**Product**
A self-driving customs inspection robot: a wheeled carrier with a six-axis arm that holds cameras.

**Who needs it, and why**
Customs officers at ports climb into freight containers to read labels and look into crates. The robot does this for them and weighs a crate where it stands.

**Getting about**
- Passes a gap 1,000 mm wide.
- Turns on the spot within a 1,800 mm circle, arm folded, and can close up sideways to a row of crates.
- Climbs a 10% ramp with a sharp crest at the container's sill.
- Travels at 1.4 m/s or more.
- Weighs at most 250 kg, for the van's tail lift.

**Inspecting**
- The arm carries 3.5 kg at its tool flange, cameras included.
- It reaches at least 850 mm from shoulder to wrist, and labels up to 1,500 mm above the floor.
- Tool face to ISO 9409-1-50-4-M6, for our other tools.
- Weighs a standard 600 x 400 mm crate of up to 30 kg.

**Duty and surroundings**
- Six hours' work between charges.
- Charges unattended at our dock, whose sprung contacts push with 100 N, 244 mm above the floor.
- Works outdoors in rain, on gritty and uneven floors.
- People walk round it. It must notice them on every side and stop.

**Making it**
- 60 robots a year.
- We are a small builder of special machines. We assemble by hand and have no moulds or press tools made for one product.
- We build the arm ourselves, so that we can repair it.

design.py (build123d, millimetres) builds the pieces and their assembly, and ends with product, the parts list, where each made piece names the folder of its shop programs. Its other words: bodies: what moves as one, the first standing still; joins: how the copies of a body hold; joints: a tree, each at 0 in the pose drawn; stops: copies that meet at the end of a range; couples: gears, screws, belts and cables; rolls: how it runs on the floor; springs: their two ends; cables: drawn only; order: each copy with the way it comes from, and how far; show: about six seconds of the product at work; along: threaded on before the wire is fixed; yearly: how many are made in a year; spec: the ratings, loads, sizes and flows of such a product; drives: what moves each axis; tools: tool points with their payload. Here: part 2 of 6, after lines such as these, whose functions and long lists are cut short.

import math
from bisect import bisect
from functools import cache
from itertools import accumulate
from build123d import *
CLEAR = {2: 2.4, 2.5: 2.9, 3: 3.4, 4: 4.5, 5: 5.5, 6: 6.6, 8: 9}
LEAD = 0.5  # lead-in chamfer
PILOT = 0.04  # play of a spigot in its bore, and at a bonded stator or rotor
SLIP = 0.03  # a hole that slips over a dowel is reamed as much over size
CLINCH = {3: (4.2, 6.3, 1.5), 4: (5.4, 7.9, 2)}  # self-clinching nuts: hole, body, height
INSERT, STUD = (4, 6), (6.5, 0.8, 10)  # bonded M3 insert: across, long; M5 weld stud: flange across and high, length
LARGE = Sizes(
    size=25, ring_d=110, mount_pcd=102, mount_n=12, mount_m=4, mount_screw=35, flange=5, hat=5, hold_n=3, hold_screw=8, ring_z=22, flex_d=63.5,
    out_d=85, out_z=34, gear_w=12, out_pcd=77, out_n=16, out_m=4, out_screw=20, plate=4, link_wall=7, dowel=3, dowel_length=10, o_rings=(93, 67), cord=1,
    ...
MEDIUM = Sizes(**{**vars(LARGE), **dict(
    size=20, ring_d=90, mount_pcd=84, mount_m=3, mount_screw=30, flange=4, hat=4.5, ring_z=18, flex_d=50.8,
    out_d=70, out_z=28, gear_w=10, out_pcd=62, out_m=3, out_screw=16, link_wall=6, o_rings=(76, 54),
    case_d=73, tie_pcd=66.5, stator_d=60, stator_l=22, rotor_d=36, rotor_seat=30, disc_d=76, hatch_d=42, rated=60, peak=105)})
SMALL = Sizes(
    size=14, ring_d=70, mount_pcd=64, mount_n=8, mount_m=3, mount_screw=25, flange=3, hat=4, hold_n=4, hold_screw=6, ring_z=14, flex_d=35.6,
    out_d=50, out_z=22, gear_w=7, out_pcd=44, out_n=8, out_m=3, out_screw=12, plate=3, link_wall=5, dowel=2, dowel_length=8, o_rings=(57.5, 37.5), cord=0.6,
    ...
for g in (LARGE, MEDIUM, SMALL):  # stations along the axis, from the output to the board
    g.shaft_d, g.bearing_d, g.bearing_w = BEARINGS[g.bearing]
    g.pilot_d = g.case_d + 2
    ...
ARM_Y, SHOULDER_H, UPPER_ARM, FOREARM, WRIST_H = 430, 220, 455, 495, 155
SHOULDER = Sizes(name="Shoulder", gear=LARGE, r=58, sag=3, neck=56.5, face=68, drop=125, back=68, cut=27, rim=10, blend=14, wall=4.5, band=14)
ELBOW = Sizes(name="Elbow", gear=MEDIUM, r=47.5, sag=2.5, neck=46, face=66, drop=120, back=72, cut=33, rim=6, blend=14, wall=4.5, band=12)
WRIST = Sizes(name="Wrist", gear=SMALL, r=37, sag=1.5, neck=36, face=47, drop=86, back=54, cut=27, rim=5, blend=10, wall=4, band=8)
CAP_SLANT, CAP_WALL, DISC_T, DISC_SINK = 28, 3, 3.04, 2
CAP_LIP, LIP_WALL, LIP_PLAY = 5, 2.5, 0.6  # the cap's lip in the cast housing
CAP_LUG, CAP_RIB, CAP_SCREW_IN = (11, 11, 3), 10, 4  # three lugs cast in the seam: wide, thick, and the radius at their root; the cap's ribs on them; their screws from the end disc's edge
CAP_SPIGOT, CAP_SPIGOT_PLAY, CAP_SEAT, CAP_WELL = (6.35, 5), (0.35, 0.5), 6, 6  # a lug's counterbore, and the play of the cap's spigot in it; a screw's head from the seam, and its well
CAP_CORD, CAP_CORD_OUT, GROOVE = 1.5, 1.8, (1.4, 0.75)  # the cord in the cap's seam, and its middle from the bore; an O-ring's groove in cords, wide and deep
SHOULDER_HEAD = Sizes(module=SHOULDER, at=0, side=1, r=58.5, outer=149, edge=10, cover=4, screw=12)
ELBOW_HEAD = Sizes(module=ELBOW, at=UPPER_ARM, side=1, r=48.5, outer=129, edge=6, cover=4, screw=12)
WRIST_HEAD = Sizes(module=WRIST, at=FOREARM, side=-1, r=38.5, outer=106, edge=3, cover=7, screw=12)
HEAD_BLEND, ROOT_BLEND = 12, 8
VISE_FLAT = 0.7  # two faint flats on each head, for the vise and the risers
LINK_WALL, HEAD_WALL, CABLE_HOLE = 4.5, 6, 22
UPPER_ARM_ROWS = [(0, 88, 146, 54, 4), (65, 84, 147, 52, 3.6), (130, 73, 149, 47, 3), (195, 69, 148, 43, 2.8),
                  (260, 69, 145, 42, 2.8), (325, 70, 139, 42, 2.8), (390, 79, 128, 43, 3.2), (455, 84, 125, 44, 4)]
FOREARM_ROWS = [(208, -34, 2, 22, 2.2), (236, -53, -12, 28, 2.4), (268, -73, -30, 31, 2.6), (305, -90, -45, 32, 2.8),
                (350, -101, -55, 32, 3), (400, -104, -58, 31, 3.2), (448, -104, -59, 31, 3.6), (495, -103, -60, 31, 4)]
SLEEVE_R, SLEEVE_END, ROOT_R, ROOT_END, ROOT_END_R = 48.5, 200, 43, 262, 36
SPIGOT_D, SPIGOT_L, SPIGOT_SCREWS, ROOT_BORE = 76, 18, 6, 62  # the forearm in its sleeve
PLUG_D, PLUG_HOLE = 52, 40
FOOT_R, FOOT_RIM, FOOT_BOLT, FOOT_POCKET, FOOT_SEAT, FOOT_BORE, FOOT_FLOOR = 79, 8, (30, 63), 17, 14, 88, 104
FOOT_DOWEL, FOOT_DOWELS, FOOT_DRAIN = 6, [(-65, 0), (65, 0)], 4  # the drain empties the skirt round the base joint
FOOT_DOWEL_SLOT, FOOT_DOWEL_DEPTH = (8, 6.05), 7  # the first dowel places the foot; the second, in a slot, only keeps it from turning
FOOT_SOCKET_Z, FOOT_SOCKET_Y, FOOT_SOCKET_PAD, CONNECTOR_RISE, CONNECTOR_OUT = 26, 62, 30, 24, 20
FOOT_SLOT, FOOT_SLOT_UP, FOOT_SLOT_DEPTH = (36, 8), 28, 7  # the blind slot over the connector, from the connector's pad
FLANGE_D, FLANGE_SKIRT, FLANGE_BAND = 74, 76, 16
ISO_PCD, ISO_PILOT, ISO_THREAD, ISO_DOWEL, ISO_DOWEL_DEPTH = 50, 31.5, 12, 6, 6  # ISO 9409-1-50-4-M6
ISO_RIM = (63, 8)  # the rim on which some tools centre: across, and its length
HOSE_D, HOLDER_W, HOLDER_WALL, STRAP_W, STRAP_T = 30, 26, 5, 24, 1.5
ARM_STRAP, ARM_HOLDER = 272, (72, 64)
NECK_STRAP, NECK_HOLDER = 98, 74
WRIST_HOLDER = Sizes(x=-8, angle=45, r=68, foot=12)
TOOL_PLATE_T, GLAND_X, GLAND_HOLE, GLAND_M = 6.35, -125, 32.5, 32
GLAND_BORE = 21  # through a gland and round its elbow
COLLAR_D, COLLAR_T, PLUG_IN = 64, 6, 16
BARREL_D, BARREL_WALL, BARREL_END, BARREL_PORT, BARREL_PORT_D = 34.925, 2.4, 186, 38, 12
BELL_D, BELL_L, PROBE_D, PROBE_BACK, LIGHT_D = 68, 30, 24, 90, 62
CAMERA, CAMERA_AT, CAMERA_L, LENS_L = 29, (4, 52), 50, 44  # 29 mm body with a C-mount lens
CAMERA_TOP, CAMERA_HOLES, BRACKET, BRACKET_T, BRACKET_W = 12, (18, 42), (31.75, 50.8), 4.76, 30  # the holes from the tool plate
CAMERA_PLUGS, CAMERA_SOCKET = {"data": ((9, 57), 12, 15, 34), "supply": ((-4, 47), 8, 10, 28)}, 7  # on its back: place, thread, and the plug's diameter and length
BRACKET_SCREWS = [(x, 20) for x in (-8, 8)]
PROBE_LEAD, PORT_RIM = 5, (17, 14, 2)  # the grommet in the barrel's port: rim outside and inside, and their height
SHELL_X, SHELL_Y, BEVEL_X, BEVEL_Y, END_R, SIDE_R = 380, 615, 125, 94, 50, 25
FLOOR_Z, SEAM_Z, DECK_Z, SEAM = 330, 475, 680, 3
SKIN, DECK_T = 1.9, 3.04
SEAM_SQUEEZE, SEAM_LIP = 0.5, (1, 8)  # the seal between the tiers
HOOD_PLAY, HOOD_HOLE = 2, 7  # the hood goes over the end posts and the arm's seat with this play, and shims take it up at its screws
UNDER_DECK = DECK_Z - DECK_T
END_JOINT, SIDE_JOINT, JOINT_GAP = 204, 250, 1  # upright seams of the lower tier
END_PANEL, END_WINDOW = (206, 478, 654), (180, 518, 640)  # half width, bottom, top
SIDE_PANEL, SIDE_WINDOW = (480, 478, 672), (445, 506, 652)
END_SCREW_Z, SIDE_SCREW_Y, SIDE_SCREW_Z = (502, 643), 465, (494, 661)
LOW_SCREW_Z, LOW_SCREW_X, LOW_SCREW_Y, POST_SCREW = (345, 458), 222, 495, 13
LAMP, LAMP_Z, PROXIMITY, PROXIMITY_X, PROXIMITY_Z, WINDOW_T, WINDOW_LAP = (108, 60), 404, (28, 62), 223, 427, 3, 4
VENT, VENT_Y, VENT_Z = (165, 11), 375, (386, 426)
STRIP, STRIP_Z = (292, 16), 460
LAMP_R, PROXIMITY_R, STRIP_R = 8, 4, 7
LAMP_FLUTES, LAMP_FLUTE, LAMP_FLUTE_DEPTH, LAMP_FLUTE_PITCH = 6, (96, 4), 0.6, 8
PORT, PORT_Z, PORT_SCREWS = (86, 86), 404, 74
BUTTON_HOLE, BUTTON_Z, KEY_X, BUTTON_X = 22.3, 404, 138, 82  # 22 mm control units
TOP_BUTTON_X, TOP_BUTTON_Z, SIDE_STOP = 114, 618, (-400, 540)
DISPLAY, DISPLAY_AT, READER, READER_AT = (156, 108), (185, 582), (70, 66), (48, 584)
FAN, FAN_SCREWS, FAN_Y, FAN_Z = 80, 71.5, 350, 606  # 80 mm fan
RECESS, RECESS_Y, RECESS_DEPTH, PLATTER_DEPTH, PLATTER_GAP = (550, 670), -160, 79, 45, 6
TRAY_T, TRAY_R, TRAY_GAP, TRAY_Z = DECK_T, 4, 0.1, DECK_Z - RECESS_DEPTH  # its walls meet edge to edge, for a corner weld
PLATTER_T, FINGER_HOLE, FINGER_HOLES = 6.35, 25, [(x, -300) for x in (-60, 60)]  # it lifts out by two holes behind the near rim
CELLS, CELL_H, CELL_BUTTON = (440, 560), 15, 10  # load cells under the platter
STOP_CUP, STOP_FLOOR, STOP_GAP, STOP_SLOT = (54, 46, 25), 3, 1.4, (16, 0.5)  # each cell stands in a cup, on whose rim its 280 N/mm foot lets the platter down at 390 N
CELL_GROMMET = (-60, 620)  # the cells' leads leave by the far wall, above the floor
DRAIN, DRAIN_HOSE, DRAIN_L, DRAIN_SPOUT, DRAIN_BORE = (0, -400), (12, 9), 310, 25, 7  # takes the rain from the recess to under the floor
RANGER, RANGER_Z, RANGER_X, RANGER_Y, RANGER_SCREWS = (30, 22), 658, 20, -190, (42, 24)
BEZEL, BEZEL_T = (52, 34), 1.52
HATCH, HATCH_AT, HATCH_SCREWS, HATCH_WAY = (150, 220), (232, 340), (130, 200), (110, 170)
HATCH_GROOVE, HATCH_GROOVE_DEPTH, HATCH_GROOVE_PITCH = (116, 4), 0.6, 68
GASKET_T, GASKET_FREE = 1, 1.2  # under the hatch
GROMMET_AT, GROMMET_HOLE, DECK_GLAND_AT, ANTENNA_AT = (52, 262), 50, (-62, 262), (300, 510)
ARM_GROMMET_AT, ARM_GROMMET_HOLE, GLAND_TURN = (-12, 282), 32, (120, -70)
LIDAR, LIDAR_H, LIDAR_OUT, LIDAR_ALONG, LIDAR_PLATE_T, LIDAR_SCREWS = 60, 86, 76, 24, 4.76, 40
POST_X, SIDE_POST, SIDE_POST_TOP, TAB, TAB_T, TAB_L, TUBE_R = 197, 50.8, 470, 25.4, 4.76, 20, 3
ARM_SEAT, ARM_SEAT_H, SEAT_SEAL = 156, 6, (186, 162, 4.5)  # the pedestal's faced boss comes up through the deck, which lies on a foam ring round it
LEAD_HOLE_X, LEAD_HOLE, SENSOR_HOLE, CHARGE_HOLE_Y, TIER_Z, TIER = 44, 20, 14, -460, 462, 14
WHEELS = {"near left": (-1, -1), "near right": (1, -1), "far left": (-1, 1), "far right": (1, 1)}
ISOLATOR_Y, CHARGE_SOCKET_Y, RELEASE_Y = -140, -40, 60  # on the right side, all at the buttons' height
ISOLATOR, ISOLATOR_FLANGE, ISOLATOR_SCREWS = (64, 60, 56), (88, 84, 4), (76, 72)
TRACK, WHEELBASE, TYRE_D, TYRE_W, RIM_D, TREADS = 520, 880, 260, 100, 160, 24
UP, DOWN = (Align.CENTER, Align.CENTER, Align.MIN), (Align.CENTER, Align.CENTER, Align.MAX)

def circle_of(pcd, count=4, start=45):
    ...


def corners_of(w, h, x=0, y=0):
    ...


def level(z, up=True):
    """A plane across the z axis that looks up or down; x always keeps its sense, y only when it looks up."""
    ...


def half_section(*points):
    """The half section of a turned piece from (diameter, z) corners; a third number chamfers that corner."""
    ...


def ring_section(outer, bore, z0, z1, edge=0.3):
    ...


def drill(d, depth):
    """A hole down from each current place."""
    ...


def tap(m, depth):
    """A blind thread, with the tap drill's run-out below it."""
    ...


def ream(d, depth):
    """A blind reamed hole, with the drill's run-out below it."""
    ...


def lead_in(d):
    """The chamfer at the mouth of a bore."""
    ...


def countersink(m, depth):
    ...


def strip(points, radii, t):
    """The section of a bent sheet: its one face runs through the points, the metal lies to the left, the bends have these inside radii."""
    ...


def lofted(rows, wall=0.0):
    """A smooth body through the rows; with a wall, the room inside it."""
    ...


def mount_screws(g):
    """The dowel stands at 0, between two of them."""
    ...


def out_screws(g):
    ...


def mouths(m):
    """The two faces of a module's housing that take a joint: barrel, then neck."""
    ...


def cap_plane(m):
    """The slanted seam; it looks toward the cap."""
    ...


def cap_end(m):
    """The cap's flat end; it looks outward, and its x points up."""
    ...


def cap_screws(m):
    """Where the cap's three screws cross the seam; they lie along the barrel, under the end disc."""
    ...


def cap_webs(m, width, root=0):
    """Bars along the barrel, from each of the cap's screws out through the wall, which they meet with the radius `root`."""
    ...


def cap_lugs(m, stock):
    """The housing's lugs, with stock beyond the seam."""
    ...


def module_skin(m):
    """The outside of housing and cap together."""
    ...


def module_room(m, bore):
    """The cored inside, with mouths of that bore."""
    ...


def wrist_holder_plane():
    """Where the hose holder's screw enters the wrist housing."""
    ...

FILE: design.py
def make_housing(m):
    g = m.gear
    with BuildPart() as housing:
        add(module_skin(m))
        split(bisect_by=cap_plane(m), keep=Keep.BOTTOM)
        add(module_room(m, g.pilot_d) - cap_lugs(m, 1), mode=Mode.SUBTRACT)
        with Locations(*(seat.offset(3) for seat in cap_screws(m))):
            drill(CAP_SPIGOT[0], CAP_SPIGOT[1] + 3)
            drill(3, CAP_LUG[1] + 4)
        with Locations(*mouths(m)):
            lead_in(g.pilot_d)
            with Locations(mount_screws(g)):
                tap(g.mount_m, 10)
            with Locations((g.mount_pcd / 2, 0)):
                ream(g.dowel, g.dowel_length - g.flange + 0.5)
        if m is WRIST:
            with Locations(wrist_holder_plane()):
                drill(4, 8)
    return housing.part


def seam_ring(m, width):
    """A band round the cap's seam, in the seam's plane."""
    r = m.r - m.wall - m.sag / 3 + CAP_CORD_OUT
    with BuildSketch() as ring:
        for side, mode in ((1, Mode.ADD), (-1, Mode.SUBTRACT)):
            Ellipse(r + side * width / 2, r / math.cos(math.radians(CAP_SLANT)) + side * width / 2, mode=mode)
    return ring.sketch


def make_cap_seal(m):
    """An O-ring as it lies in the cap's groove; z = 0 is the groove's floor. Its section is drawn rectangular"""
    with BuildPart() as seal:
        extrude(seam_ring(m, 0.8 * CAP_CORD), -CAP_CORD)
    return seal.part


def make_cap(m):
    """Covers the boards. Rim and ribs lie on the housing's seam and lugs, in one plane; three spigots take the side push of the slant, and a cord seals the seam."""
    g, end = m.gear, cap_end(m)
    floor, inside = DISC_SINK + CAP_WALL, 2 * (m.r - m.wall - m.sag / 3)
    spigot_d, spigot_l = (v - play for v, play in zip(CAP_SPIGOT, CAP_SPIGOT_PLAY))
    with BuildPart() as room:
        revolve(end * half_section((0, -floor), (inside, -floor, m.rim / 2), (inside, -m.back - m.r), (0, -m.back - m.r)), Axis.X)
        add(cap_webs(m, CAP_RIB), mode=Mode.SUBTRACT)
    with BuildPart() as lip:
        for outer, length, toward in ((inside / 2 + 0.5, LIP_WALL, -1), (inside / 2 - LIP_PLAY, CAP_LIP, 1)):
            with BuildSketch(cap_plane(m)) as band:
                for r, mode in ((outer, Mode.ADD), (inside / 2 - LIP_PLAY - LIP_WALL, Mode.SUBTRACT)):
                    Ellipse(r, r / math.cos(math.radians(CAP_SLANT)), mode=mode)
            extrude(band.sketch, length, dir=(toward, 0, 0))
        add(cap_webs(m, CAP_LUG[0] + 4), mode=Mode.SUBTRACT)
    with BuildPart() as cap:
        add(module_skin(m))
        split(bisect_by=end, keep=Keep.BOTTOM)
        fillet(cap.faces().sort_by(Axis.X)[0].edges(), m.rim)
        split(bisect_by=cap_plane(m), keep=Keep.TOP)
        add(room.part, mode=Mode.SUBTRACT)
        add(lip.part)
        extrude(cap_plane(m) * seam_ring(m, GROOVE[0] * CAP_CORD), GROOVE[1] * CAP_CORD, mode=Mode.SUBTRACT)
        with Locations(end.offset(-DISC_SINK)), Locations(circle_of(g.spacer_pcd)):
            Cylinder(INSERT[0], INSERT[1] + 3, align=DOWN)
            drill(INSERT[0] + 0.1, INSERT[1] + 1)
        for seat in cap_screws(m):
            turned_on(seat, half_section((0, CAP_SEAT), (spigot_d, CAP_SEAT), (spigot_d, -spigot_l, 0.3), (0, -spigot_l)))
            turned_on(seat, half_section((0, m.back), (CAP_WELL, m.back), (CAP_WELL, CAP_SEAT), (CLEAR[3], CAP_SEAT), (CLEAR[3], -spigot_l), (0, -spigot_l)), Mode.SUBTRACT)
        with Locations(end):
            drill(g.disc_d + 0.6, DISC_SINK)
    return cap.part


def make_end_disc(g):
    with BuildPart() as disc:
        Cylinder(g.disc_d / 2, DISC_T, align=UP)
        with Locations(level(DISC_T)), Locations(circle_of(g.spacer_pcd)):
            countersink(3, DISC_T)
    return disc.part


# ---------------------------------------------------------------- arm: links
def socket_steps(g, band):
    """The mouth by which a link sits on a joint's output, as (diameter, z) from the skirt inward: room for the ring's screws, the pilot, the seat."""
    rim, heads = band - g.flange, g.ring_z + g.mount_m + 1
    return [(g.ring_d + 1.5, rim), (g.ring_d + 1.5, heads), (g.out_d, heads, LEAD), (g.out_d, g.seat_z)]


def socket_holes(g):
    """The screws and a dowel through the seat, in the joint's frame."""
    with Locations(level(g.seat_z, up=False)):
        with Locations(out_screws(g)):
            drill(CLEAR[g.out_m], g.link_wall)
        with Locations((g.out_pcd / 2, 0)):
            drill(g.dowel + SLIP, g.link_wall)


def head_plane(h):
    """The frame of the joint that a link's head sits on; x runs along the link."""
    m = h.module
    return Plane((h.at, h.side * (m.face + m.gear.flange), 0), x_dir=(1, 0, 0), z_dir=(0, h.side, 0))


def head_top(h):
    return h.outer - h.module.face - h.module.gear.flange


def turned_on(plane, section, mode=Mode.ADD):
    revolve(plane * section, Axis(plane.origin, plane.z_dir), mode=mode)


def head_section(h):
    rim, top = h.module.band - h.module.gear.flange, head_top(h)
    with BuildSketch(Plane.XZ) as section:
        with Locations((0, rim)):
            Rectangle(h.r, top - rim, align=Align.MIN)
        fillet(section.vertices().group_by(Axis.Y)[-1].sort_by(Axis.X)[-1], h.edge)
    return section.sketch


def head_room(h):
    """Inside a head: the seat's boss stays, and the room lies between it and the outer wall."""
    g, plane = h.module.gear, head_plane(h)
    inner, outer, d = g.seat_z + g.link_wall, head_top(h) - HEAD_WALL, 2 * (h.r - LINK_WALL)
    turned_on(plane, half_section((0, -20), (2 * h.r, -20), (2 * h.r, inner, 2), (0, inner)), Mode.SUBTRACT)
    turned_on(plane, half_section((0, outer), (2 * h.r - 12, outer), (2 * h.r - 12, outer + 20), (0, outer + 20)), Mode.SUBTRACT)
    turned_on(plane, half_section((0, inner), (d, inner, 1.5), (d, outer, 3), (0, outer)))


def vise_flats(h):
    with Locations(head_plane(h)), Locations([(0, side * (h.r - VISE_FLAT + 2), head_top(h) / 2) for side in (-1, 1)]):
        Box(0.8 * h.r, 4, head_top(h) + 20, mode=Mode.SUBTRACT)


def machine_head(h):
    """The socket, and in the outer wall a hatch, a way to each screw, and the cover's threads."""
    g, plane, top = h.module.gear, head_plane(h), head_top(h)
    steps = socket_steps(g, h.module.band)
    turned_on(plane, half_section((0, steps[0][1]), *steps, (CABLE_HOLE, g.seat_z), (CABLE_HOLE, g.seat_z + g.link_wall), (0, g.seat_z + g.link_wall)), Mode.SUBTRACT)
    with Locations(plane):
        socket_holes(g)
        with Locations(level(top)):
            drill(g.hatch_d, HEAD_WALL)
            with Locations(out_screws(g)):
                drill(g.head_room, HEAD_WALL + 3)
            with Locations(circle_of(g.spacer_pcd)):
                drill(3, HEAD_WALL)


@cache
def upper_arm_skin():
    with BuildPart() as skin:
        add(lofted(UPPER_ARM_ROWS))
        for h in (SHOULDER_HEAD, ELBOW_HEAD):
            turned_on(head_plane(h), head_section(h))
            fillet(skin.edges(Select.NEW), HEAD_BLEND)
            vise_flats(h)
    return skin.part


@cache
def upper_arm_room():
    with BuildPart() as room:
        add(lofted(UPPER_ARM_ROWS, LINK_WALL))
        for h in (SHOULDER_HEAD, ELBOW_HEAD):
            head_room(h)
    return room.part


def make_upper_arm():
    """Along x from the shoulder; y is the joints' direction."""
    with BuildPart() as arm:
        add(upper_arm_skin())
        add(upper_arm_room(), mode=Mode.SUBTRACT)
        for h in (SHOULDER_HEAD, ELBOW_HEAD):
            machine_head(h)
    return arm.part


def spigot_screws():
    """Places of the screws round the forearm's spigot, on the sleeve's skin; z runs along the forearm."""
    return [Rot(0, 0, 360 * (k + 0.5) / SPIGOT_SCREWS) * Pos(ROOT_R, 0, SLEEVE_END - SPIGOT_L / 2) * Rot(0, 90, 0) for k in range(SPIGOT_SCREWS)]


ALONG = Plane((0, 0, 0), x_dir=(0, 1, 0), z_dir=(1, 0, 0))  # turns a section about a link's x


@cache
def forearm_skin():
    """A round root with the blade growing out of its side, and the wrist head."""
    start = SLEEVE_END - SPIGOT_L
    with BuildPart() as skin:
        turned_on(ALONG, half_section((0, start), (SPIGOT_D - PILOT, start, LEAD), (SPIGOT_D - PILOT, SLEEVE_END), (2 * ROOT_R, SLEEVE_END),
                                      (2 * ROOT_END_R, ROOT_END - 6), (PLUG_D + 8, ROOT_END - 1), (PLUG_HOLE, ROOT_END), (0, ROOT_END)))
        add(lofted(FOREARM_ROWS))
        fillet(skin.edges(Select.NEW), ROOT_BLEND)
        turned_on(head_plane(WRIST_HEAD), head_section(WRIST_HEAD))
        fillet(skin.edges(Select.NEW), HEAD_BLEND)
        vise_flats(WRIST_HEAD)
    return skin.part


@cache
def forearm_room():
    start = SLEEVE_END - SPIGOT_L
    with BuildPart() as room:
        add(lofted(FOREARM_ROWS, LINK_WALL))
        head_room(WRIST_HEAD)
        turned_on(ALONG, half_section((0, start), (ROOT_BORE, start), (ROOT_BORE, SLEEVE_END + 2), (2 * ROOT_R - 11, SLEEVE_END + 9),
                                      (2 * ROOT_END_R - 9, ROOT_END - 10), (PLUG_D + 3, ROOT_END - 6), (PLUG_HOLE, ROOT_END - 5), (PLUG_HOLE, ROOT_END), (0, ROOT_END)))
    return room.part


def make_forearm():
    """Along x from the elbow."""
    with BuildPart() as arm:
        add(forearm_skin())
        add(forearm_room(), mode=Mode.SUBTRACT)
        machine_head(WRIST_HEAD)
        with Locations(ALONG), Locations(spigot_screws()):
            drill(4, ROOT_R - ROOT_BORE / 2 + 1)
    return arm.part


def make_forearm_sleeve():
    """In the twist joint's frame; it joins the forearm's spigot to the output."""
    g, zero = MEDIUM, ELBOW.drop + MEDIUM.flange
    steps, inner, end = socket_steps(g, ELBOW.band), g.seat_z + g.link_wall, SLEEVE_END - zero
    with BuildPart() as sleeve:
        revolve(half_section(*steps, (CABLE_HOLE, g.seat_z), (CABLE_HOLE, inner), (SPIGOT_D, inner), (SPIGOT_D, end, LEAD), (2 * ROOT_R, end),
                             (2 * ROOT_R, end - SPIGOT_L), (2 * SLEEVE_R, steps[1][1] + 2), (2 * SLEEVE_R, steps[0][1], LEAD)), Axis.Z)
        socket_holes(g)
        with Locations((0, 0, -zero)), Locations(spigot_screws()):
            countersink(4, ROOT_R - SPIGOT_D / 2 + 1)
    return sleeve.part


def make_forearm_plug():
    """A rubber blanking plug in the hole through which the cable is threaded."""
    with BuildPart() as plug:
        revolve(half_section((0, 4), (PLUG_D - 14, 3.5), (PLUG_D, 1), (PLUG_D, -0.6), (PLUG_HOLE, 0), (PLUG_HOLE, -5.2), (PLUG_HOLE + 2.4, -5.4), (PLUG_HOLE - 2, -9), (PLUG_HOLE - 6, -9), (PLUG_HOLE - 6, 1), (0, 1)), Axis.Z)
    return plug.part


def make_head_cover(h):
    g, d = h.module.gear, 2 * (h.r - h.edge)
    with BuildPart() as cover:
        revolve(half_section((0, 0), (d, 0), (d, h.cover, 1.5), (g.disc_d + 0.6, h.cover), (g.disc_d + 0.6, h.cover - DISC_SINK), (0, h.cover - DISC_SINK)), Axis.Z)
        with Locations(level(h.cover)), Locations(circle_of(g.spacer_pcd)):
            drill(CLEAR[3], h.cover)
    return cover.part


def foot_socket_plane():
    """The pad of the arm's connector, in the base joint's frame, whose y points to the near end."""
    return Plane((0, FOOT_SOCKET_Y, SHOULDER_H - SHOULDER.drop - LARGE.flange - FOOT_SOCKET_Z), x_dir=(1, 0, 0), z_dir=(0, 1, 0))


def make_foot():
    """In the base joint's frame, so its sole has the highest z."""
    g, top_r = LARGE, SHOULDER_HEAD.r
    steps, inner, sole = socket_steps(g, SHOULDER.band), g.seat_z + g.link_wall, SHOULDER_H - SHOULDER.drop - g.flange
    rim, waist = steps[0][1], steps[1][1]
    with BuildPart() as foot:
        revolve(half_section(*steps, (CABLE_HOLE, g.seat_z), (CABLE_HOLE, inner), (FOOT_BORE, inner), (FOOT_FLOOR, inner + 14), (FOOT_FLOOR, sole, LEAD),
                             (2 * FOOT_R, sole, LEAD), (2 * FOOT_R, rim), (2 * top_r, rim)), Axis.Z)
        with BuildSketch(Plane.XZ):  # the flare
            with BuildLine():
                RadiusArc((top_r, waist - 6), (FOOT_R, sole - FOOT_RIM), 110)
                Polyline((FOOT_R, sole - FOOT_RIM), (FOOT_R, rim), (top_r, rim), (top_r, waist - 6))
            make_face()
        revolve(axis=Axis.Z, mode=Mode.SUBTRACT)
        socket_holes(g)
        with Locations(level(sole - FOOT_SEAT)), Locations(corners_of(*(2 * v for v in FOOT_BOLT))):
            Cylinder(FOOT_POCKET / 2, sole, align=UP, rotation=(180, 0, 0), mode=Mode.SUBTRACT)
            Cylinder(CLEAR[8] / 2, FOOT_SEAT, align=UP, mode=Mode.SUBTRACT)
        with Locations(foot_socket_plane()):
            Cylinder(FOOT_SOCKET_PAD / 2, 20, align=UP, mode=Mode.SUBTRACT)
            drill(20, 16)  # M20 x 1.5
        with BuildSketch(foot_socket_plane().offset(-FOOT_SLOT_DEPTH)), Locations((0, FOOT_SLOT_UP)):
            SlotOverall(*FOOT_SLOT)
        extrude(amount=2 * FOOT_SLOT_DEPTH, mode=Mode.SUBTRACT)
        with Locations(level(sole)), Locations(FOOT_DOWELS[0]):
            ream(FOOT_DOWEL + SLIP, FOOT_DOWEL_DEPTH)
        with BuildSketch(level(sole)), Locations(FOOT_DOWELS[1]):
            SlotOverall(*FOOT_DOWEL_SLOT)
        extrude(amount=-FOOT_DOWEL_DEPTH, mode=Mode.SUBTRACT)
        with Locations(Plane((0, -FOOT_R, waist - FOOT_DRAIN / 2 - 0.3), z_dir=(0, -1, 0))):
            drill(FOOT_DRAIN, FOOT_R - g.ring_d / 2 + 1)
    return foot.part


def make_foot_connector():
    """An angled M20 connector for power and bus."""
    with BuildPart() as plug:
        revolve(half_section((12, -9), (20, -9, 0.8), (20, 0), (27, 0), (27, 14, 1), (23, 14), (23, CONNECTOR_RISE + 11, 2), (0, CONNECTOR_RISE + 11), (0, -2), (12, -2)), Axis.Z)
        with Locations(Pos(0, 0, CONNECTOR_RISE) * Rot(0, 90, 0)):
            Cylinder(9, CONNECTOR_OUT, align=UP)
    return plug.part


def make_tool_flange():
    """In the tool joint's frame."""
    g, face = SMALL, WRIST_H - WRIST.drop - SMALL.flange
    steps, inner = socket_steps(g, FLANGE_BAND), g.seat_z + g.link_wall
    with BuildPart() as flange:
        revolve(half_section(*steps, (g.tube_d + 5, g.seat_z), (g.tube_d + 5, inner), (ISO_PILOT, inner), (ISO_PILOT, face, LEAD), (ISO_RIM[0], face, LEAD), (ISO_RIM[0], face - ISO_RIM[1]), (FLANGE_D, face - ISO_RIM[1], 2),
                             (FLANGE_D, steps[1][1] + 6), (FLANGE_SKIRT, steps[1][1] + 2), (FLANGE_SKIRT, steps[0][1], LEAD)), Axis.Z)
        with Locations(level(g.seat_z, up=False)):
            with Locations(out_screws(g)):
                drill(CLEAR[g.out_m], g.link_wall)
            with Locations((g.out_pcd / 2, 0)):
                drill(g.dowel + SLIP, 5)
        with Locations(level(face)):
            with Locations(out_screws(g)):
                drill(g.head_room, face - inner)
            with Locations(circle_of(ISO_PCD)):
                tap(6, ISO_THREAD)
            with Locations((-ISO_PCD / 2, 0)):
                ream(ISO_DOWEL, ISO_DOWEL_DEPTH)
    return flange.part


# ---------------------------------------------------------------- hose holders
def holder_ring():
    """The eye that the hose slides in, about z."""
    return half_section((HOSE_D + 2, -HOLDER_W / 2, 1.5), (HOSE_D + 2 + 2 * HOLDER_WALL, -HOLDER_W / 2, 3), (HOSE_D + 2 + 2 * HOLDER_WALL, HOLDER_W / 2, 3), (HOSE_D + 2, HOLDER_W / 2, 1.5))


def make_arm_strap():
    """Round the upper arm, in its frame."""
    with BuildPart() as strap:
        add(lofted(UPPER_ARM_ROWS, -STRAP_T))
        with Locations((ARM_STRAP, 0, 0)):
            Box(STRAP_W, 400, 400, mode=Mode.INTERSECT)
        add(lofted(UPPER_ARM_ROWS), mode=Mode.SUBTRACT)
    return strap.part


def make_arm_eye():
    """Riveted to the strap, on the upper arm's back."""
    y, z = ARM_HOLDER
    with BuildPart() as eye:
        with Locations(Pos(ARM_STRAP, y, z) * Rot(30, 0, 0) * Pos(0, 0, -HOSE_D / 2 - 3)):
            Box(STRAP_W - 4, 20, 22, align=DOWN)
        turned_on(Plane((ARM_STRAP, y, z), z_dir=(1, 0, 0)), holder_ring())
        add(lofted(UPPER_ARM_ROWS, -STRAP_T), mode=Mode.SUBTRACT)
    return eye.part


NECK_STRAP_R = ELBOW.neck + 0.3 + STRAP_T


def make_neck_strap():
    """Round the elbow housing's neck, in that housing's frame."""
    with BuildPart() as strap:
        with Locations((0, 0, -NECK_STRAP)):
            Cylinder(NECK_STRAP_R, STRAP_W)
        add(module_skin(ELBOW), mode=Mode.SUBTRACT)
    return strap.part


def make_neck_eye():
    with BuildPart() as eye:
        with Locations((0, -ELBOW.neck, -NECK_STRAP)):
            Box(22, 2 * (NECK_HOLDER - ELBOW.neck - HOSE_D / 2 - 3), STRAP_W - 4)
        turned_on(Plane((0, -NECK_HOLDER, -NECK_STRAP)), holder_ring())
        with Locations((0, 0, -NECK_STRAP)):
            Cylinder(NECK_STRAP_R, HOLDER_W, mode=Mode.SUBTRACT)
    return eye.part


def make_wrist_holder():
    """An eye on a saddle, in the wrist housing's frame; its screw is reached through the eye."""
    seat, rise = wrist_holder_plane(), WRIST_HOLDER.r - WRIST.r
    with BuildPart() as holder:
        with Locations(seat.offset(-3)):
            Box(WRIST_HOLDER.foot, 20, rise - HOSE_D / 2, align=UP)
        turned_on(Plane(seat.offset(rise).origin, x_dir=seat.x_dir, z_dir=seat.y_dir), holder_ring())
        add(module_skin(WRIST), mode=Mode.SUBTRACT)
        with Locations(seat.offset(rise + HOSE_D)):
            drill(8, rise + HOSE_D - 6)
            drill(CLEAR[4], rise + HOSE_D + 2)
    return holder.part


def gland_mouth():
    """Where the hose ends in its fitting."""
    return Plane((6, 0, 19), x_dir=(0, 1, 0), z_dir=(1, 0, 1))


def make_hose_gland():
    """A 45 degree conduit fitting; its M32 thread points down."""
    with BuildPart() as gland:
        revolve(half_section((0, -16), (GLAND_M, -16, 1), (GLAND_M, 0), (46, 0), (46, 5, 1), (36, 5), (36, 14), (0, 14)), Axis.Z)
        with Locations(gland_mouth()):
            Cylinder(HOSE_D / 2 + 2.5, 14)
            with Locations((0, 0, -8)):
                Sphere(12)
                Sphere(11, mode=Mode.SUBTRACT)
            Cylinder(HOSE_D / 2 + 0.5, 20, align=UP, mode=Mode.SUBTRACT)
            drill(GLAND_BORE, 8)
        with Locations(level(13)):
            drill(GLAND_BORE, 29)
    return gland.part


# ---------------------------------------------------------------- tool, in the flange's frame
BRACKET_AT = Pos(CAMERA_AT[0] - CAMERA / 2, CAMERA_AT[1]) * Rot(0, 0, 90)  # beside the camera, so that its back is free for the plugs


def make_tool_plate():
    with BuildPart() as plate:
        with BuildSketch() as outline:
            Circle(FLANGE_D / 2)
            with Locations((GLAND_X / 2, 0)):
                SlotCenterToCenter(-GLAND_X, 52)
            with Locations(BRACKET_AT * Pos(BRACKET_W / 2 + 2, 0)):
                RectangleRounded(CAMERA_AT[1] + BRACKET_W / 2, BRACKET[0] + 2, 4, align=(Align.MAX, Align.MIN))
            Circle(ISO_PILOT / 2 + 0.25, mode=Mode.SUBTRACT)
            with Locations((GLAND_X, 0)):
                Circle(GLAND_HOLE / 2, mode=Mode.SUBTRACT)
            with Locations(circle_of(ISO_PCD)):
                Circle(CLEAR[6] / 2, mode=Mode.SUBTRACT)
            with Locations((ISO_PCD / 2, 0)):
                Circle((ISO_DOWEL + SLIP) / 2, mode=Mode.SUBTRACT)
            with Locations(BRACKET_AT), Locations(BRACKET_SCREWS):
                Circle(2, mode=Mode.SUBTRACT)
        extrude(amount=TOOL_PLATE_T)
    return plate.part


BARREL_START, BARREL_BORE = TOOL_PLATE_T + COLLAR_T, BARREL_D - 2 * BARREL_WALL


def barrel_screws():
    """One screw through the barrel into the collar, one into the bell."""
    return [Plane((0, -BARREL_D / 2, z), x_dir=(1, 0, 0), z_dir=(0, -1, 0)) for z in (BARREL_START + PLUG_IN / 2, BARREL_END - PLUG_IN / 2)]


PROBE_SCREW = Plane((0, -PROBE_D / 2, BARREL_END + 4), x_dir=(1, 0, 0), z_dir=(0, -1, 0))  # where the set screw's point bears on the camera


def make_barrel_collar():
    with BuildPart() as collar:
        revolve(half_section((20, -4, LEAD), (ISO_PILOT - PILOT, -4, LEAD), (ISO_PILOT - PILOT, TOOL_PLATE_T), (COLLAR_D, TOOL_PLATE_T, LEAD), (COLLAR_D, BARREL_START, LEAD),
                             (BARREL_BORE - 0.2, BARREL_START), (BARREL_BORE - 0.2, BARREL_START + PLUG_IN, LEAD), (20, BARREL_START + PLUG_IN, LEAD)), Axis.Z)
        with Locations(level(BARREL_START)), Locations(circle_of(ISO_PCD)):
            drill(CLEAR[6], COLLAR_T)
        with Locations(barrel_screws()[0]):
            drill(3, 9)
    return collar.part


def make_barrel():
    with BuildPart() as barrel:
        with BuildSketch(level(BARREL_START)):
            Circle(BARREL_D / 2)
            Circle(BARREL_BORE / 2, mode=Mode.SUBTRACT)
        extrude(amount=BARREL_END - BARREL_START)
        with Locations(*barrel_screws()):
            drill(CLEAR[3], 5)
        with Locations(Plane((-BARREL_D / 2, 0, BARREL_PORT), z_dir=(-1, 0, 0))):
            drill(BARREL_PORT_D, 8)
    return barrel.part


def make_bell():
    """Holds the probe camera in its neck and the ring light in its mouth."""
    top, end = BARREL_END - PLUG_IN, BARREL_END + BELL_L
    with BuildPart() as bell:
        revolve(half_section((PROBE_D + 0.1, top, LEAD), (BARREL_BORE - 0.2, top, LEAD), (BARREL_BORE - 0.2, BARREL_END), (42, BARREL_END, 1), (42, BARREL_END + 8), (BELL_D, end - 4), (BELL_D, end, LEAD),
                             (LIGHT_D + 0.1, end, LEAD), (LIGHT_D + 0.1, end - 3), (PROBE_D + 8, end - 3), (PROBE_D + 8, BARREL_END + 14), (PROBE_D + 0.1, BARREL_END + 14)), Axis.Z)
        with Locations(barrel_screws()[1]):
            drill(3, 7)
        with Locations(PROBE_SCREW.offset(10)):
            drill(4, 11)
    return bell.part


def make_probe_camera():
    """A cylindrical camera with a long lens, whose nose carries the ring light."""
    flange = BARREL_END + 14
    with BuildPart() as camera:
        revolve(half_section((0, PROBE_BACK), (PROBE_D - 3, PROBE_BACK, 2), (PROBE_D - 3, flange - 14), (PROBE_D, flange - 14, 0.5), (PROBE_D, flange), (PROBE_D + 6, flange, 0.3), (PROBE_D + 6, flange + 18, 1),
                             (PROBE_D, flange + 18), (PROBE_D - 4, flange + 15), (0, flange + 16)), Axis.Z)
    return camera.part


def make_port_grommet():
    """Slit for the probe camera's lead, and drawn as it lies in the barrel's wall."""
    outside, inside, rim = PORT_RIM
    port = Plane((0, 0, BARREL_PORT), z_dir=(-1, 0, 0))
    with BuildPart() as grommet:
        turned_on(port, half_section((PROBE_LEAD, 0), (inside, 0), (inside, BARREL_BORE / 2 - 1), (outside, BARREL_BORE / 2 - 1), (outside, BARREL_D), (PROBE_LEAD, BARREL_D)))
        revolve(ring_section(BARREL_D + 2 * rim, BARREL_BORE - 2 * rim, 0, BARREL_END), Axis.Z, mode=Mode.INTERSECT)
        add(make_barrel(), mode=Mode.SUBTRACT)
    return grommet.part


def make_camera_bracket():
    """A piece of angle, with its heel on the x axis."""
    with BuildPart() as bracket:
        with BuildSketch(Plane.YZ):
            Rectangle(BRACKET[0], BRACKET_T, align=Align.MIN)
            Rectangle(BRACKET_T, BRACKET[1], align=Align.MIN)
        extrude(amount=BRACKET_W / 2, both=True)
        with Locations(level(BRACKET_T)), Locations(BRACKET_SCREWS):
            drill(CLEAR[4], BRACKET_T)
        with Locations([Plane((0, BRACKET_T, z), z_dir=(0, 1, 0)).location for z in CAMERA_HOLES]):
            drill(CLEAR[3], BRACKET_T)
    return bracket.part

def camera_screws():
    """On the bracket's inner face, in the flange's frame."""
    return [Plane((CAMERA_AT[0] - CAMERA / 2 - BRACKET_T, CAMERA_AT[1], TOOL_PLATE_T + z), z_dir=(-1, 0, 0)) for z in CAMERA_HOLES]


def make_camera_plug(kind):
    """A straight moulded plug with its coupling nut; z = 0 on the camera's back."""
    _, m, d, length = CAMERA_PLUGS[kind]
    with BuildPart() as plug:
        revolve(half_section((0, CAMERA_SOCKET + 0.5), (m, CAMERA_SOCKET + 0.5), (m, 0), (d, 0, LEAD), (d, 12, LEAD), (d - 2, 12), (d - 2, length - 10), (5, length), (0, length)), Axis.Z)
    return plug.part


def make_label_camera():
    with BuildPart() as camera:
        with BuildSketch(level(CAMERA_TOP)):
            with Locations(CAMERA_AT):
                RectangleRounded(CAMERA, CAMERA, 2)
        extrude(amount=CAMERA_L)
        turned_on(Plane((*CAMERA_AT, CAMERA_TOP + CAMERA_L)), half_section(
            (0, 0), (25.4, 0), (25.4, 4), (30, 4), (30, 14), (28, 14), (28, 18), (31, 18), (31, 26), (28, 26), (28, 30), (30, 30), (30, LENS_L - 8, 1), (24, LENS_L - 8), (22, LENS_L - 11), (0, LENS_L - 10)))
        with Locations(*camera_screws()):
            drill(3, BRACKET_T + 6)
        for place, m, _, _ in CAMERA_PLUGS.values():
            with Locations((*place, CAMERA_TOP)):
                Cylinder(m / 2, CAMERA_SOCKET, align=DOWN)
    return camera.part


# ---------------------------------------------------------------- body: faces on which flat pieces stand (x along the wall, y the height, z outward)
NEAR = Plane((0, -SHELL_Y, 0), x_dir=(1, 0, 0), z_dir=(0, -1, 0))
RIGHT = Plane((SHELL_X, 0, 0), x_dir=(0, 1, 0), z_dir=(1, 0, 0))
BEVEL = Plane((SHELL_X - BEVEL_X / 2, BEVEL_Y / 2 - SHELL_Y, 0), x_dir=(BEVEL_X, BEVEL_Y, 0), z_dir=(BEVEL_Y, -BEVEL_X, 0))
HALF_TURN = Rot(0, 0, 180)
FAR, LEFT = Plane((0, SHELL_Y, 0), x_dir=(-1, 0, 0), z_dir=(0, 1, 0)), Plane((-SHELL_X, 0, 0), x_dir=(0, -1, 0), z_dir=(-1, 0, 0))
CORNER = [(SHELL_X - BEVEL_X, -SHELL_Y), (SHELL_X, BEVEL_Y - SHELL_Y)]  # the near right bevel
END_SCREWS = [(x * POST_X, z) for x in (-1, 1) for z in END_SCREW_Z]
SIDE_SCREWS = [(y * SIDE_SCREW_Y, z) for y in (-1, 1) for z in SIDE_SCREW_Z]
LOW_END_SCREWS = [(x * POST_X, z) for x in (-1, 1) for z in LOW_SCREW_Z]
LOW_SIDE_SCREWS = [(y * (SIDE_JOINT - POST_SCREW), z) for y in (-1, 1) for z in LOW_SCREW_Z]
CORNER_TAB_SCREW, CORNER_POST_SCREWS = (-LOW_SCREW_Y, LOW_SCREW_Z[0]), [(-SIDE_JOINT - POST_SCREW, z) for z in LOW_SCREW_Z]
LOW_TIER = (FLOOR_Z, SEAM_Z - SEAM / 2)
LIDAR_LEAD = (LIDAR_ALONG, 350)
CELL_LEADS, SCANNER_LEADS = corners_of(4.4, 4.4), circle_of(5.6, 3, 30)  # where the leads lie in their grommets
FOOT_BOLTS = corners_of(2 * FOOT_BOLT[0], 2 * FOOT_BOLT[1], 0, ARM_Y)
GROMMET_HOLES = [(0, CHARGE_HOLE_Y), DRAIN]
WHEEL_SPOTS = [(x * TRACK / 2, y * WHEELBASE / 2) for x, y in WHEELS.values()]


def plan(end_r, side_r, inset=0):
    """The body's outline seen from above."""
    with BuildSketch() as outline:
        Polygon(*CORNER, *((x, -y) for x, y in CORNER[::-1]), *((-x, -y) for x, y in CORNER), *((-x, y) for x, y in CORNER[::-1]), align=None)
        at_sides = [v for v in outline.vertices() if abs(v.X) > SHELL_X - 1]
        fillet(at_sides, side_r)
        fillet([v for v in outline.vertices() if abs(v.Y) > SHELL_Y - 1], end_r)
        if inset:
            offset(amount=-inset)
    return outline.sketch


def blank(half_width, bottom, top, r=2):
    """A panel's outline, inside a sketch."""
    with Locations((0, (bottom + top) / 2)):
        RectangleRounded(2 * half_width, top - bottom, r)


def pierce(spots, d):
    """Round holes, inside a sketch."""
    with Locations(spots):
        Circle(d / 2, mode=Mode.SUBTRACT)


def opening(spot, size, r=3):
    """A window with round corners, inside a sketch."""
    with Locations(spot):
        RectangleRounded(*size, r, mode=Mode.SUBTRACT)


def cut_wall(wall, spots, size, r=3):
    """Windows through a bent skin."""
    with BuildSketch(wall) as windows:
        with Locations(spots):
            RectangleRounded(*size, r)
    extrude(windows.sketch, -2 * SKIN, mode=Mode.SUBTRACT)


def make_upper_shell():
    """The right half of the upper tier; the left is the same, turned about."""
    line = [(0, -SHELL_Y), *CORNER, *((x, -y) for x, y in CORNER[::-1]), (0, SHELL_Y)]
    bottom = SEAM_Z + SEAM / 2
    with BuildPart() as shell:
        extrude(level(bottom) * strip(line, [r - SKIN for r in (END_R, SIDE_R, SIDE_R, END_R)], SKIN), UNDER_DECK - bottom, dir=(0, 0, 1))
        for wall, (half, low, high) in ((NEAR, END_WINDOW), (FAR, END_WINDOW), (RIGHT, SIDE_WINDOW)):
            cut_wall(wall, [(0, (low + high) / 2)], (2 * half, high - low), 6)
        with Locations(NEAR, FAR), Locations(END_SCREWS):
            drill(HOOD_HOLE, SKIN)
        with Locations(RIGHT), Locations(SIDE_SCREWS):
            drill(CLINCH[4][0], SKIN)
    return shell.part


def make_deck():
    with BuildPart() as deck:
        with BuildSketch():
            add(plan(END_R, SIDE_R))
            opening((0, RECESS_Y), RECESS, 2.5)
            opening(HATCH_AT, HATCH_WAY, 6)
            pierce(corners_of(*HATCH_SCREWS, *HATCH_AT), CLINCH[4][0])
            pierce([(0, ARM_Y)], ARM_SEAT + 2 * HOOD_PLAY)
            pierce([GROMMET_AT], GROMMET_HOLE)
            pierce([DECK_GLAND_AT], GLAND_HOLE)
            pierce([ARM_GROMMET_AT], ARM_GROMMET_HOLE)
        extrude(amount=DECK_T)
    return deck.part


def ranger_planes():
    """The range sensors in the recess's far and right walls."""
    return [Plane((RANGER_X, RECESS_Y + RECESS[1] / 2, RANGER_Z), x_dir=(1, 0, 0), z_dir=(0, -1, 0)), Plane((RECESS[0] / 2, RANGER_Y, RANGER_Z), x_dir=(0, -1, 0), z_dir=(-1, 0, 0))]


CELL_GROMMET_PLANE = Plane((CELL_GROMMET[0], RECESS_Y + RECESS[1] / 2, CELL_GROMMET[1]), x_dir=(1, 0, 0), z_dir=(0, -1, 0))


def tray_wall(wide, long):
    """One wall with its bend, on the +x side of a floor at z = 0. The blank's corner is notched to a narrow V, so that the bends close as well."""
    r = TRAY_R
    centre, run, end = (wide / 2 - r, 0, r), long / 2 - r, long / 2 - TRAY_GAP
    with BuildPart() as wall:
        with BuildSketch(Plane.XZ), Locations((centre[0], r)):
            Circle(r + TRAY_T)
            Circle(r, mode=Mode.SUBTRACT)
            Rectangle(3 * r, 3 * r, align=(Align.MIN, Align.MAX), mode=Mode.INTERSECT)
        extrude(amount=long / 2 + 1, both=True)
        for side in (-1, 1):
            notch = [Pos(centre) * Rot(0, 90 - a, 0) * Pos(1.5 * r, side * (run + (end - run) * a / 90 + 2 * r)) * Face.make_rect(2 * r, 4 * r) for a in range(-15, 106, 15)]
            loft(notch, mode=Mode.SUBTRACT)
        with Locations((wide / 2, 0, r)):
            Box(TRAY_T, 2 * end, UNDER_DECK - TRAY_Z - r, align=(Align.MIN, Align.CENTER, Align.MIN))
    return wall.part


def make_tray():
    """The recess; the drain is the only hole in its floor. Its four corners are welded shut with the hood; the beads are left out"""
    walls = [Rot(0, 0, 90 * k) * tray_wall(*RECESS[::(-1) ** k]) for k in range(4)]
    with BuildPart() as tray:
        with Locations((0, RECESS_Y, TRAY_Z)):
            Box(*(v - 2 * TRAY_R for v in RECESS), TRAY_T, align=DOWN)
            add(walls)
        with Locations((*DRAIN, TRAY_Z)):
            drill(DRAIN_BORE, TRAY_T)
        with Locations(CELL_GROMMET_PLANE):
            drill(SENSOR_HOLE, TRAY_T)
        for wall in ranger_planes():
            cut_wall(wall, [(0, 0)], (RANGER[0] + 1, RANGER[1] + 1), 2)
            with Locations(wall), Locations(corners_of(*RANGER_SCREWS)):
                drill(CLEAR[3], TRAY_T)
    return tray.part


def make_drain_spout():
    """A hose barb, welded under the tray's floor, so that no rim holds water back; z = 0 under the floor"""
    neck, barb = DRAIN_HOSE[1] + 0.4, DRAIN_HOSE[1] + 1
    with BuildPart() as spout:
        revolve(half_section((DRAIN_BORE, 0), (18, 0), (18, -3, LEAD), (neck, -3), (neck, 8 - DRAIN_SPOUT), (barb, 8 - DRAIN_SPOUT), (barb, 4 - DRAIN_SPOUT), (neck - 0.6, -DRAIN_SPOUT), (DRAIN_BORE, -DRAIN_SPOUT)), Axis.Z)
    return spout.part


def make_platter():
    with BuildPart() as platter:
        with BuildSketch():
            RectangleRounded(*(v - 2 * PLATTER_GAP for v in RECESS), 8)
            pierce(FINGER_HOLES, FINGER_HOLE)
        extrude(amount=PLATTER_T)
        with Locations(level(PLATTER_T)), Locations(corners_of(*CELLS)):
            countersink(4, PLATTER_T)
    return platter.part


PLATTER_UP = RECESS_DEPTH - STOP_FLOOR - PLATTER_DEPTH - PLATTER_T  # over a cell's sole


def make_load_cell():
    with BuildPart() as cell:
        revolve(half_section((0, 0), (44, 0, 1), (44, CELL_H - 5, 2), (CELL_BUTTON, CELL_H - 5), (CELL_BUTTON, CELL_H, 1.5), (0, CELL_H)), Axis.Z)
        with Locations(level(0, up=False)):
            drill(5, 8)
    return cell.part


def make_load_foot():
    """A rubber-bedded cup that lies on a cell's button, free to tilt and to shift"""
    cup, rim = CELL_BUTTON + 2, CELL_H - 3
    with BuildPart() as foot:
        revolve(half_section((0, CELL_H), (cup, CELL_H), (cup, rim, 1), (26, rim, 1), (26, PLATTER_UP, 0.5), (0, PLATTER_UP)), Axis.Z)
        with Locations(level(PLATTER_UP)):
            drill(4, 7)
    return foot.part


def make_overload_stop():
    """The cell clamps it to the tray, so that its gap stays the same however the floor gives; z = 0 under the cell. The slot across it passes the lead, drains it, and lets pliers grip the cell"""
    (outer, inner, hole), (slot, sill), rim = STOP_CUP, STOP_SLOT, PLATTER_UP - STOP_GAP
    with BuildPart() as cup:
        revolve(half_section((hole, -STOP_FLOOR, 0.3), (outer, -STOP_FLOOR, LEAD), (outer, rim, LEAD), (inner, rim, LEAD), (inner, 0), (hole, 0, 0.3)), Axis.Z)
        with Locations((0, 0, sill)):
            Box(2 * outer, slot, rim, align=UP, mode=Mode.SUBTRACT)
    return cup.part


def make_ranger():
    """z = 0 is the face of the wall, behind which its flange lies."""
    with BuildPart() as sensor:
        with BuildSketch(level(-TRAY_T)):
            RectangleRounded(*BEZEL, 2)
            pierce(corners_of(*RANGER_SCREWS), 3)
        extrude(amount=-6)
        with BuildSketch(level(3)):
            RectangleRounded(*RANGER, 2)
        extrude(amount=-24)
    return sensor.part


def make_sensor_bezel():
    with BuildPart() as bezel:
        with BuildSketch():
            RectangleRounded(*BEZEL, 2)
            opening((0, 0), [v + 0.6 for v in RANGER], 2)
            pierce(corners_of(*RANGER_SCREWS), CLEAR[3])
        extrude(amount=BEZEL_T)
    return bezel.part


def make_hatch():
    """Gives way to the arm's cable and controller."""
    with BuildPart() as hatch:
        with BuildSketch():
            RectangleRounded(*HATCH, 6)
            pierce(corners_of(*HATCH_SCREWS), CLEAR[4])
        extrude(amount=SKIN)
        with BuildSketch(level(SKIN)):
            with GridLocations(0, HATCH_GROOVE_PITCH, 1, 2):
                SlotOverall(*HATCH_GROOVE)
        extrude(amount=-HATCH_GROOVE_DEPTH, mode=Mode.SUBTRACT)
    return hatch.part


def make_hatch_gasket():
    with BuildPart() as gasket:
        with BuildSketch():
            RectangleRounded(*(v - 2 for v in HATCH), 5)
            opening((0, 0), HATCH_WAY, 6)
            pierce(corners_of(*HATCH_SCREWS), CLEAR[4])
        extrude(amount=GASKET_FREE)
    return gasket.part


def make_seam_seal():
    """The dark line between the tiers: stuck to the hood's rim by its inner lip, and squeezed on the lower tier."""
    foot, rim = LOW_TIER[1] - SEAM_SQUEEZE, SEAM_Z + SEAM / 2
    with BuildPart() as seal:
        for outer, z, top in ((0, foot, rim), (SKIN, rim, rim + SEAM_LIP[1])):
            with BuildSketch(level(z)):
                add(plan(END_R, SIDE_R, outer))
                add(plan(END_R, SIDE_R, SKIN + SEAM_LIP[0]), mode=Mode.SUBTRACT)
            extrude(amount=top - z)
    return seal.part


def make_post_shim():
    """Slotted, so that it slides in beside a screw"""
    with BuildPart() as shim:
        with BuildSketch():
            RectangleRounded(18, 18, 2)
            opening((6, 0), (17, 5), 2.4)
        extrude(amount=-HOOD_PLAY)
    return shim.part


def make_grommet(hole, bore, rim, sheet=DECK_T):
    """z = 0 is the sheet's top."""
    with BuildPart() as grommet:
        revolve(half_section((bore, 4, 1), (rim, 4, 2.5), (rim, 0), (hole, 0), (hole, -sheet), (hole + 3, -sheet), (hole - 2, -sheet - 3), (bore, -sheet - 3, 1)), Axis.Z)
    return grommet.part


def make_sealing_grommet(hole, rim, leads, d, sheet=DECK_T):
    """A grommet whose membrane grips leads of diameter d at these places."""
    with BuildPart() as grommet:
        revolve(half_section((0, 2), (hole - 4, 2), (hole - 2, 4), (rim, 4, 2.5), (rim, 0), (hole, 0), (hole, -sheet), (hole + 3, -sheet), (hole - 2, -sheet - 3), (hole - 4, -sheet - 3), (hole - 4, -1), (0, -1)), Axis.Z)
        with Locations(level(2)), Locations(leads):
            drill(d, 3)
    return grommet.part


def make_aerial():
    with BuildPart() as aerial:
        revolve(half_section((0, 0), (30, 0), (30, 5, 1), (12, 12), (8, 22), (1.6, 24), (1.6, 62), (3, 64), (3, 76), (1.6, 78), (1.6, 105), (0, 105)), Axis.Z)
    return aerial.part


def make_end_panel(buttons):
    with BuildPart() as panel:
        with BuildSketch():
            blank(*END_PANEL)
            pierce(END_SCREWS, CLEAR[4])
            if buttons:
                pierce([(x * TOP_BUTTON_X, TOP_BUTTON_Z) for x in (-1, 1)], BUTTON_HOLE)
        extrude(amount=SKIN)
    return panel.part


DISPLAY_SPOT, READER_SPOT, FAN_SPOT = (-DISPLAY_AT[0], DISPLAY_AT[1]), (-READER_AT[0], READER_AT[1]), (FAN_Y, FAN_Z)
DISPLAY_SCREWS, READER_SCREWS = (DISPLAY[0] - 12, DISPLAY[1] - 12), [(-24, 0), (24, 0)]


def make_side_panel(left):
    """The left one carries display and reader, the right one a stop button; each has a fan."""
    with BuildPart() as panel:
        with BuildSketch():
            blank(*SIDE_PANEL)
            pierce(SIDE_SCREWS + corners_of(FAN_SCREWS, FAN_SCREWS, *FAN_SPOT), CLEAR[4])
            pierce([FAN_SPOT], FAN - 4)
            if left:
                opening(DISPLAY_SPOT, (DISPLAY[0] - 24, DISPLAY[1] - 14))
                pierce(corners_of(*DISPLAY_SCREWS, *DISPLAY_SPOT) + [(READER_SPOT[0] + x, READER_SPOT[1]) for x, _ in READER_SCREWS], CLEAR[3])
                pierce([READER_SPOT], 16)
            else:
                pierce([SIDE_STOP], BUTTON_HOLE)
        extrude(amount=SKIN)
    return panel.part


def make_lower_corner(mirrored=False):
    """The near right corner of the lower tier, which has the lidar's lead; mirrored, the near left one."""
    line = [(END_JOINT + JOINT_GAP / 2, -SHELL_Y), *CORNER, (SHELL_X, -SIDE_JOINT - JOINT_GAP / 2)]
    with BuildPart() as corner:
        extrude(level(FLOOR_Z) * strip(line, [END_R - SKIN, SIDE_R - SKIN], SKIN), LOW_TIER[1] - FLOOR_Z, dir=(0, 0, 1))
        cut_wall(BEVEL, [(0, LAMP_Z)], [v - 2 * WINDOW_LAP for v in LAMP], 5)
        cut_wall(NEAR, [(PROXIMITY_X, PROXIMITY_Z)], [v - 2 * WINDOW_LAP for v in PROXIMITY], 2)
        cut_wall(RIGHT, [(-VENT_Y, z) for z in VENT_Z], VENT, 3)
        with Locations(NEAR), Locations((LOW_SCREW_X, LOW_SCREW_Z[0])):
            drill(CLEAR[4], SKIN)
        with Locations(RIGHT), Locations(CORNER_TAB_SCREW, *CORNER_POST_SCREWS):
            drill(CLEAR[4], SKIN)
        if mirrored:
            mirror(about=Plane.YZ, mode=Mode.REPLACE)
        else:
            with Locations(BEVEL), Locations(LIDAR_LEAD):
                drill(SENSOR_HOLE, SKIN)
    return corner.part


def make_lower_side(service):
    """On the right it is the service plate, with the isolator, a socket for charging by hand and the brakes' release button"""
    with BuildPart() as plate:
        with BuildSketch():
            blank(SIDE_JOINT - JOINT_GAP / 2, *LOW_TIER, 1)
            pierce(LOW_SIDE_SCREWS, CLEAR[4])
            if service:
                pierce([(y, BUTTON_Z) for y in (CHARGE_SOCKET_Y, RELEASE_Y)], BUTTON_HOLE)
                opening((ISOLATOR_Y, BUTTON_Z), [v + 1 for v in ISOLATOR[:2]], 5)
                pierce(corners_of(*ISOLATOR_SCREWS, ISOLATOR_Y, BUTTON_Z), CLINCH[4][0])
        extrude(amount=SKIN)
    return plate.part


def make_lower_end(controls):
    """At the near end it is the control plate."""
    with BuildPart() as plate:
        with BuildSketch():
            blank(END_JOINT - JOINT_GAP / 2, *LOW_TIER, 1)
            pierce(LOW_END_SCREWS, CLEAR[4])
            if controls:
                opening((0, STRIP_Z), (STRIP[0] - 12, STRIP[1] - 6), 2)
                opening((0, PORT_Z), (PORT[0] - 26, PORT[1] - 26))
                pierce(corners_of(PORT_SCREWS, PORT_SCREWS, 0, PORT_Z), CLINCH[3][0])
                pierce([(side * x, BUTTON_Z) for x in (KEY_X, BUTTON_X) for side in (-1, 1)], BUTTON_HOLE)
        extrude(amount=SKIN)
    return plate.part


def make_port_plate():
    with BuildPart() as plate:
        with BuildSketch():
            RectangleRounded(*PORT, 4)
            pierce(corners_of(PORT_SCREWS, PORT_SCREWS), CLEAR[3])
            pierce([(0, 0)], BUTTON_HOLE)
        extrude(amount=SKIN)
    return plate.part


def make_window(size, r):
    with BuildPart() as window:
        with BuildSketch():
            RectangleRounded(*size, r)
        extrude(amount=WINDOW_T)
    return window.part


def make_lamp_window():
    """Ribbed across."""
    with BuildPart() as window:
        add(make_window(LAMP, LAMP_R))
        with BuildSketch(level(WINDOW_T)):
            with GridLocations(0, LAMP_FLUTE_PITCH, 1, LAMP_FLUTES):
                SlotOverall(*LAMP_FLUTE)
        extrude(amount=-LAMP_FLUTE_DEPTH, mode=Mode.SUBTRACT)
    return window.part


def make_behind_window(size, depth):
    """A lamp or sensor that is bonded to the back of its window."""
    with BuildPart() as unit:
        with BuildSketch():
            RectangleRounded(*size, 2)
        extrude(amount=-depth)
    return unit.part
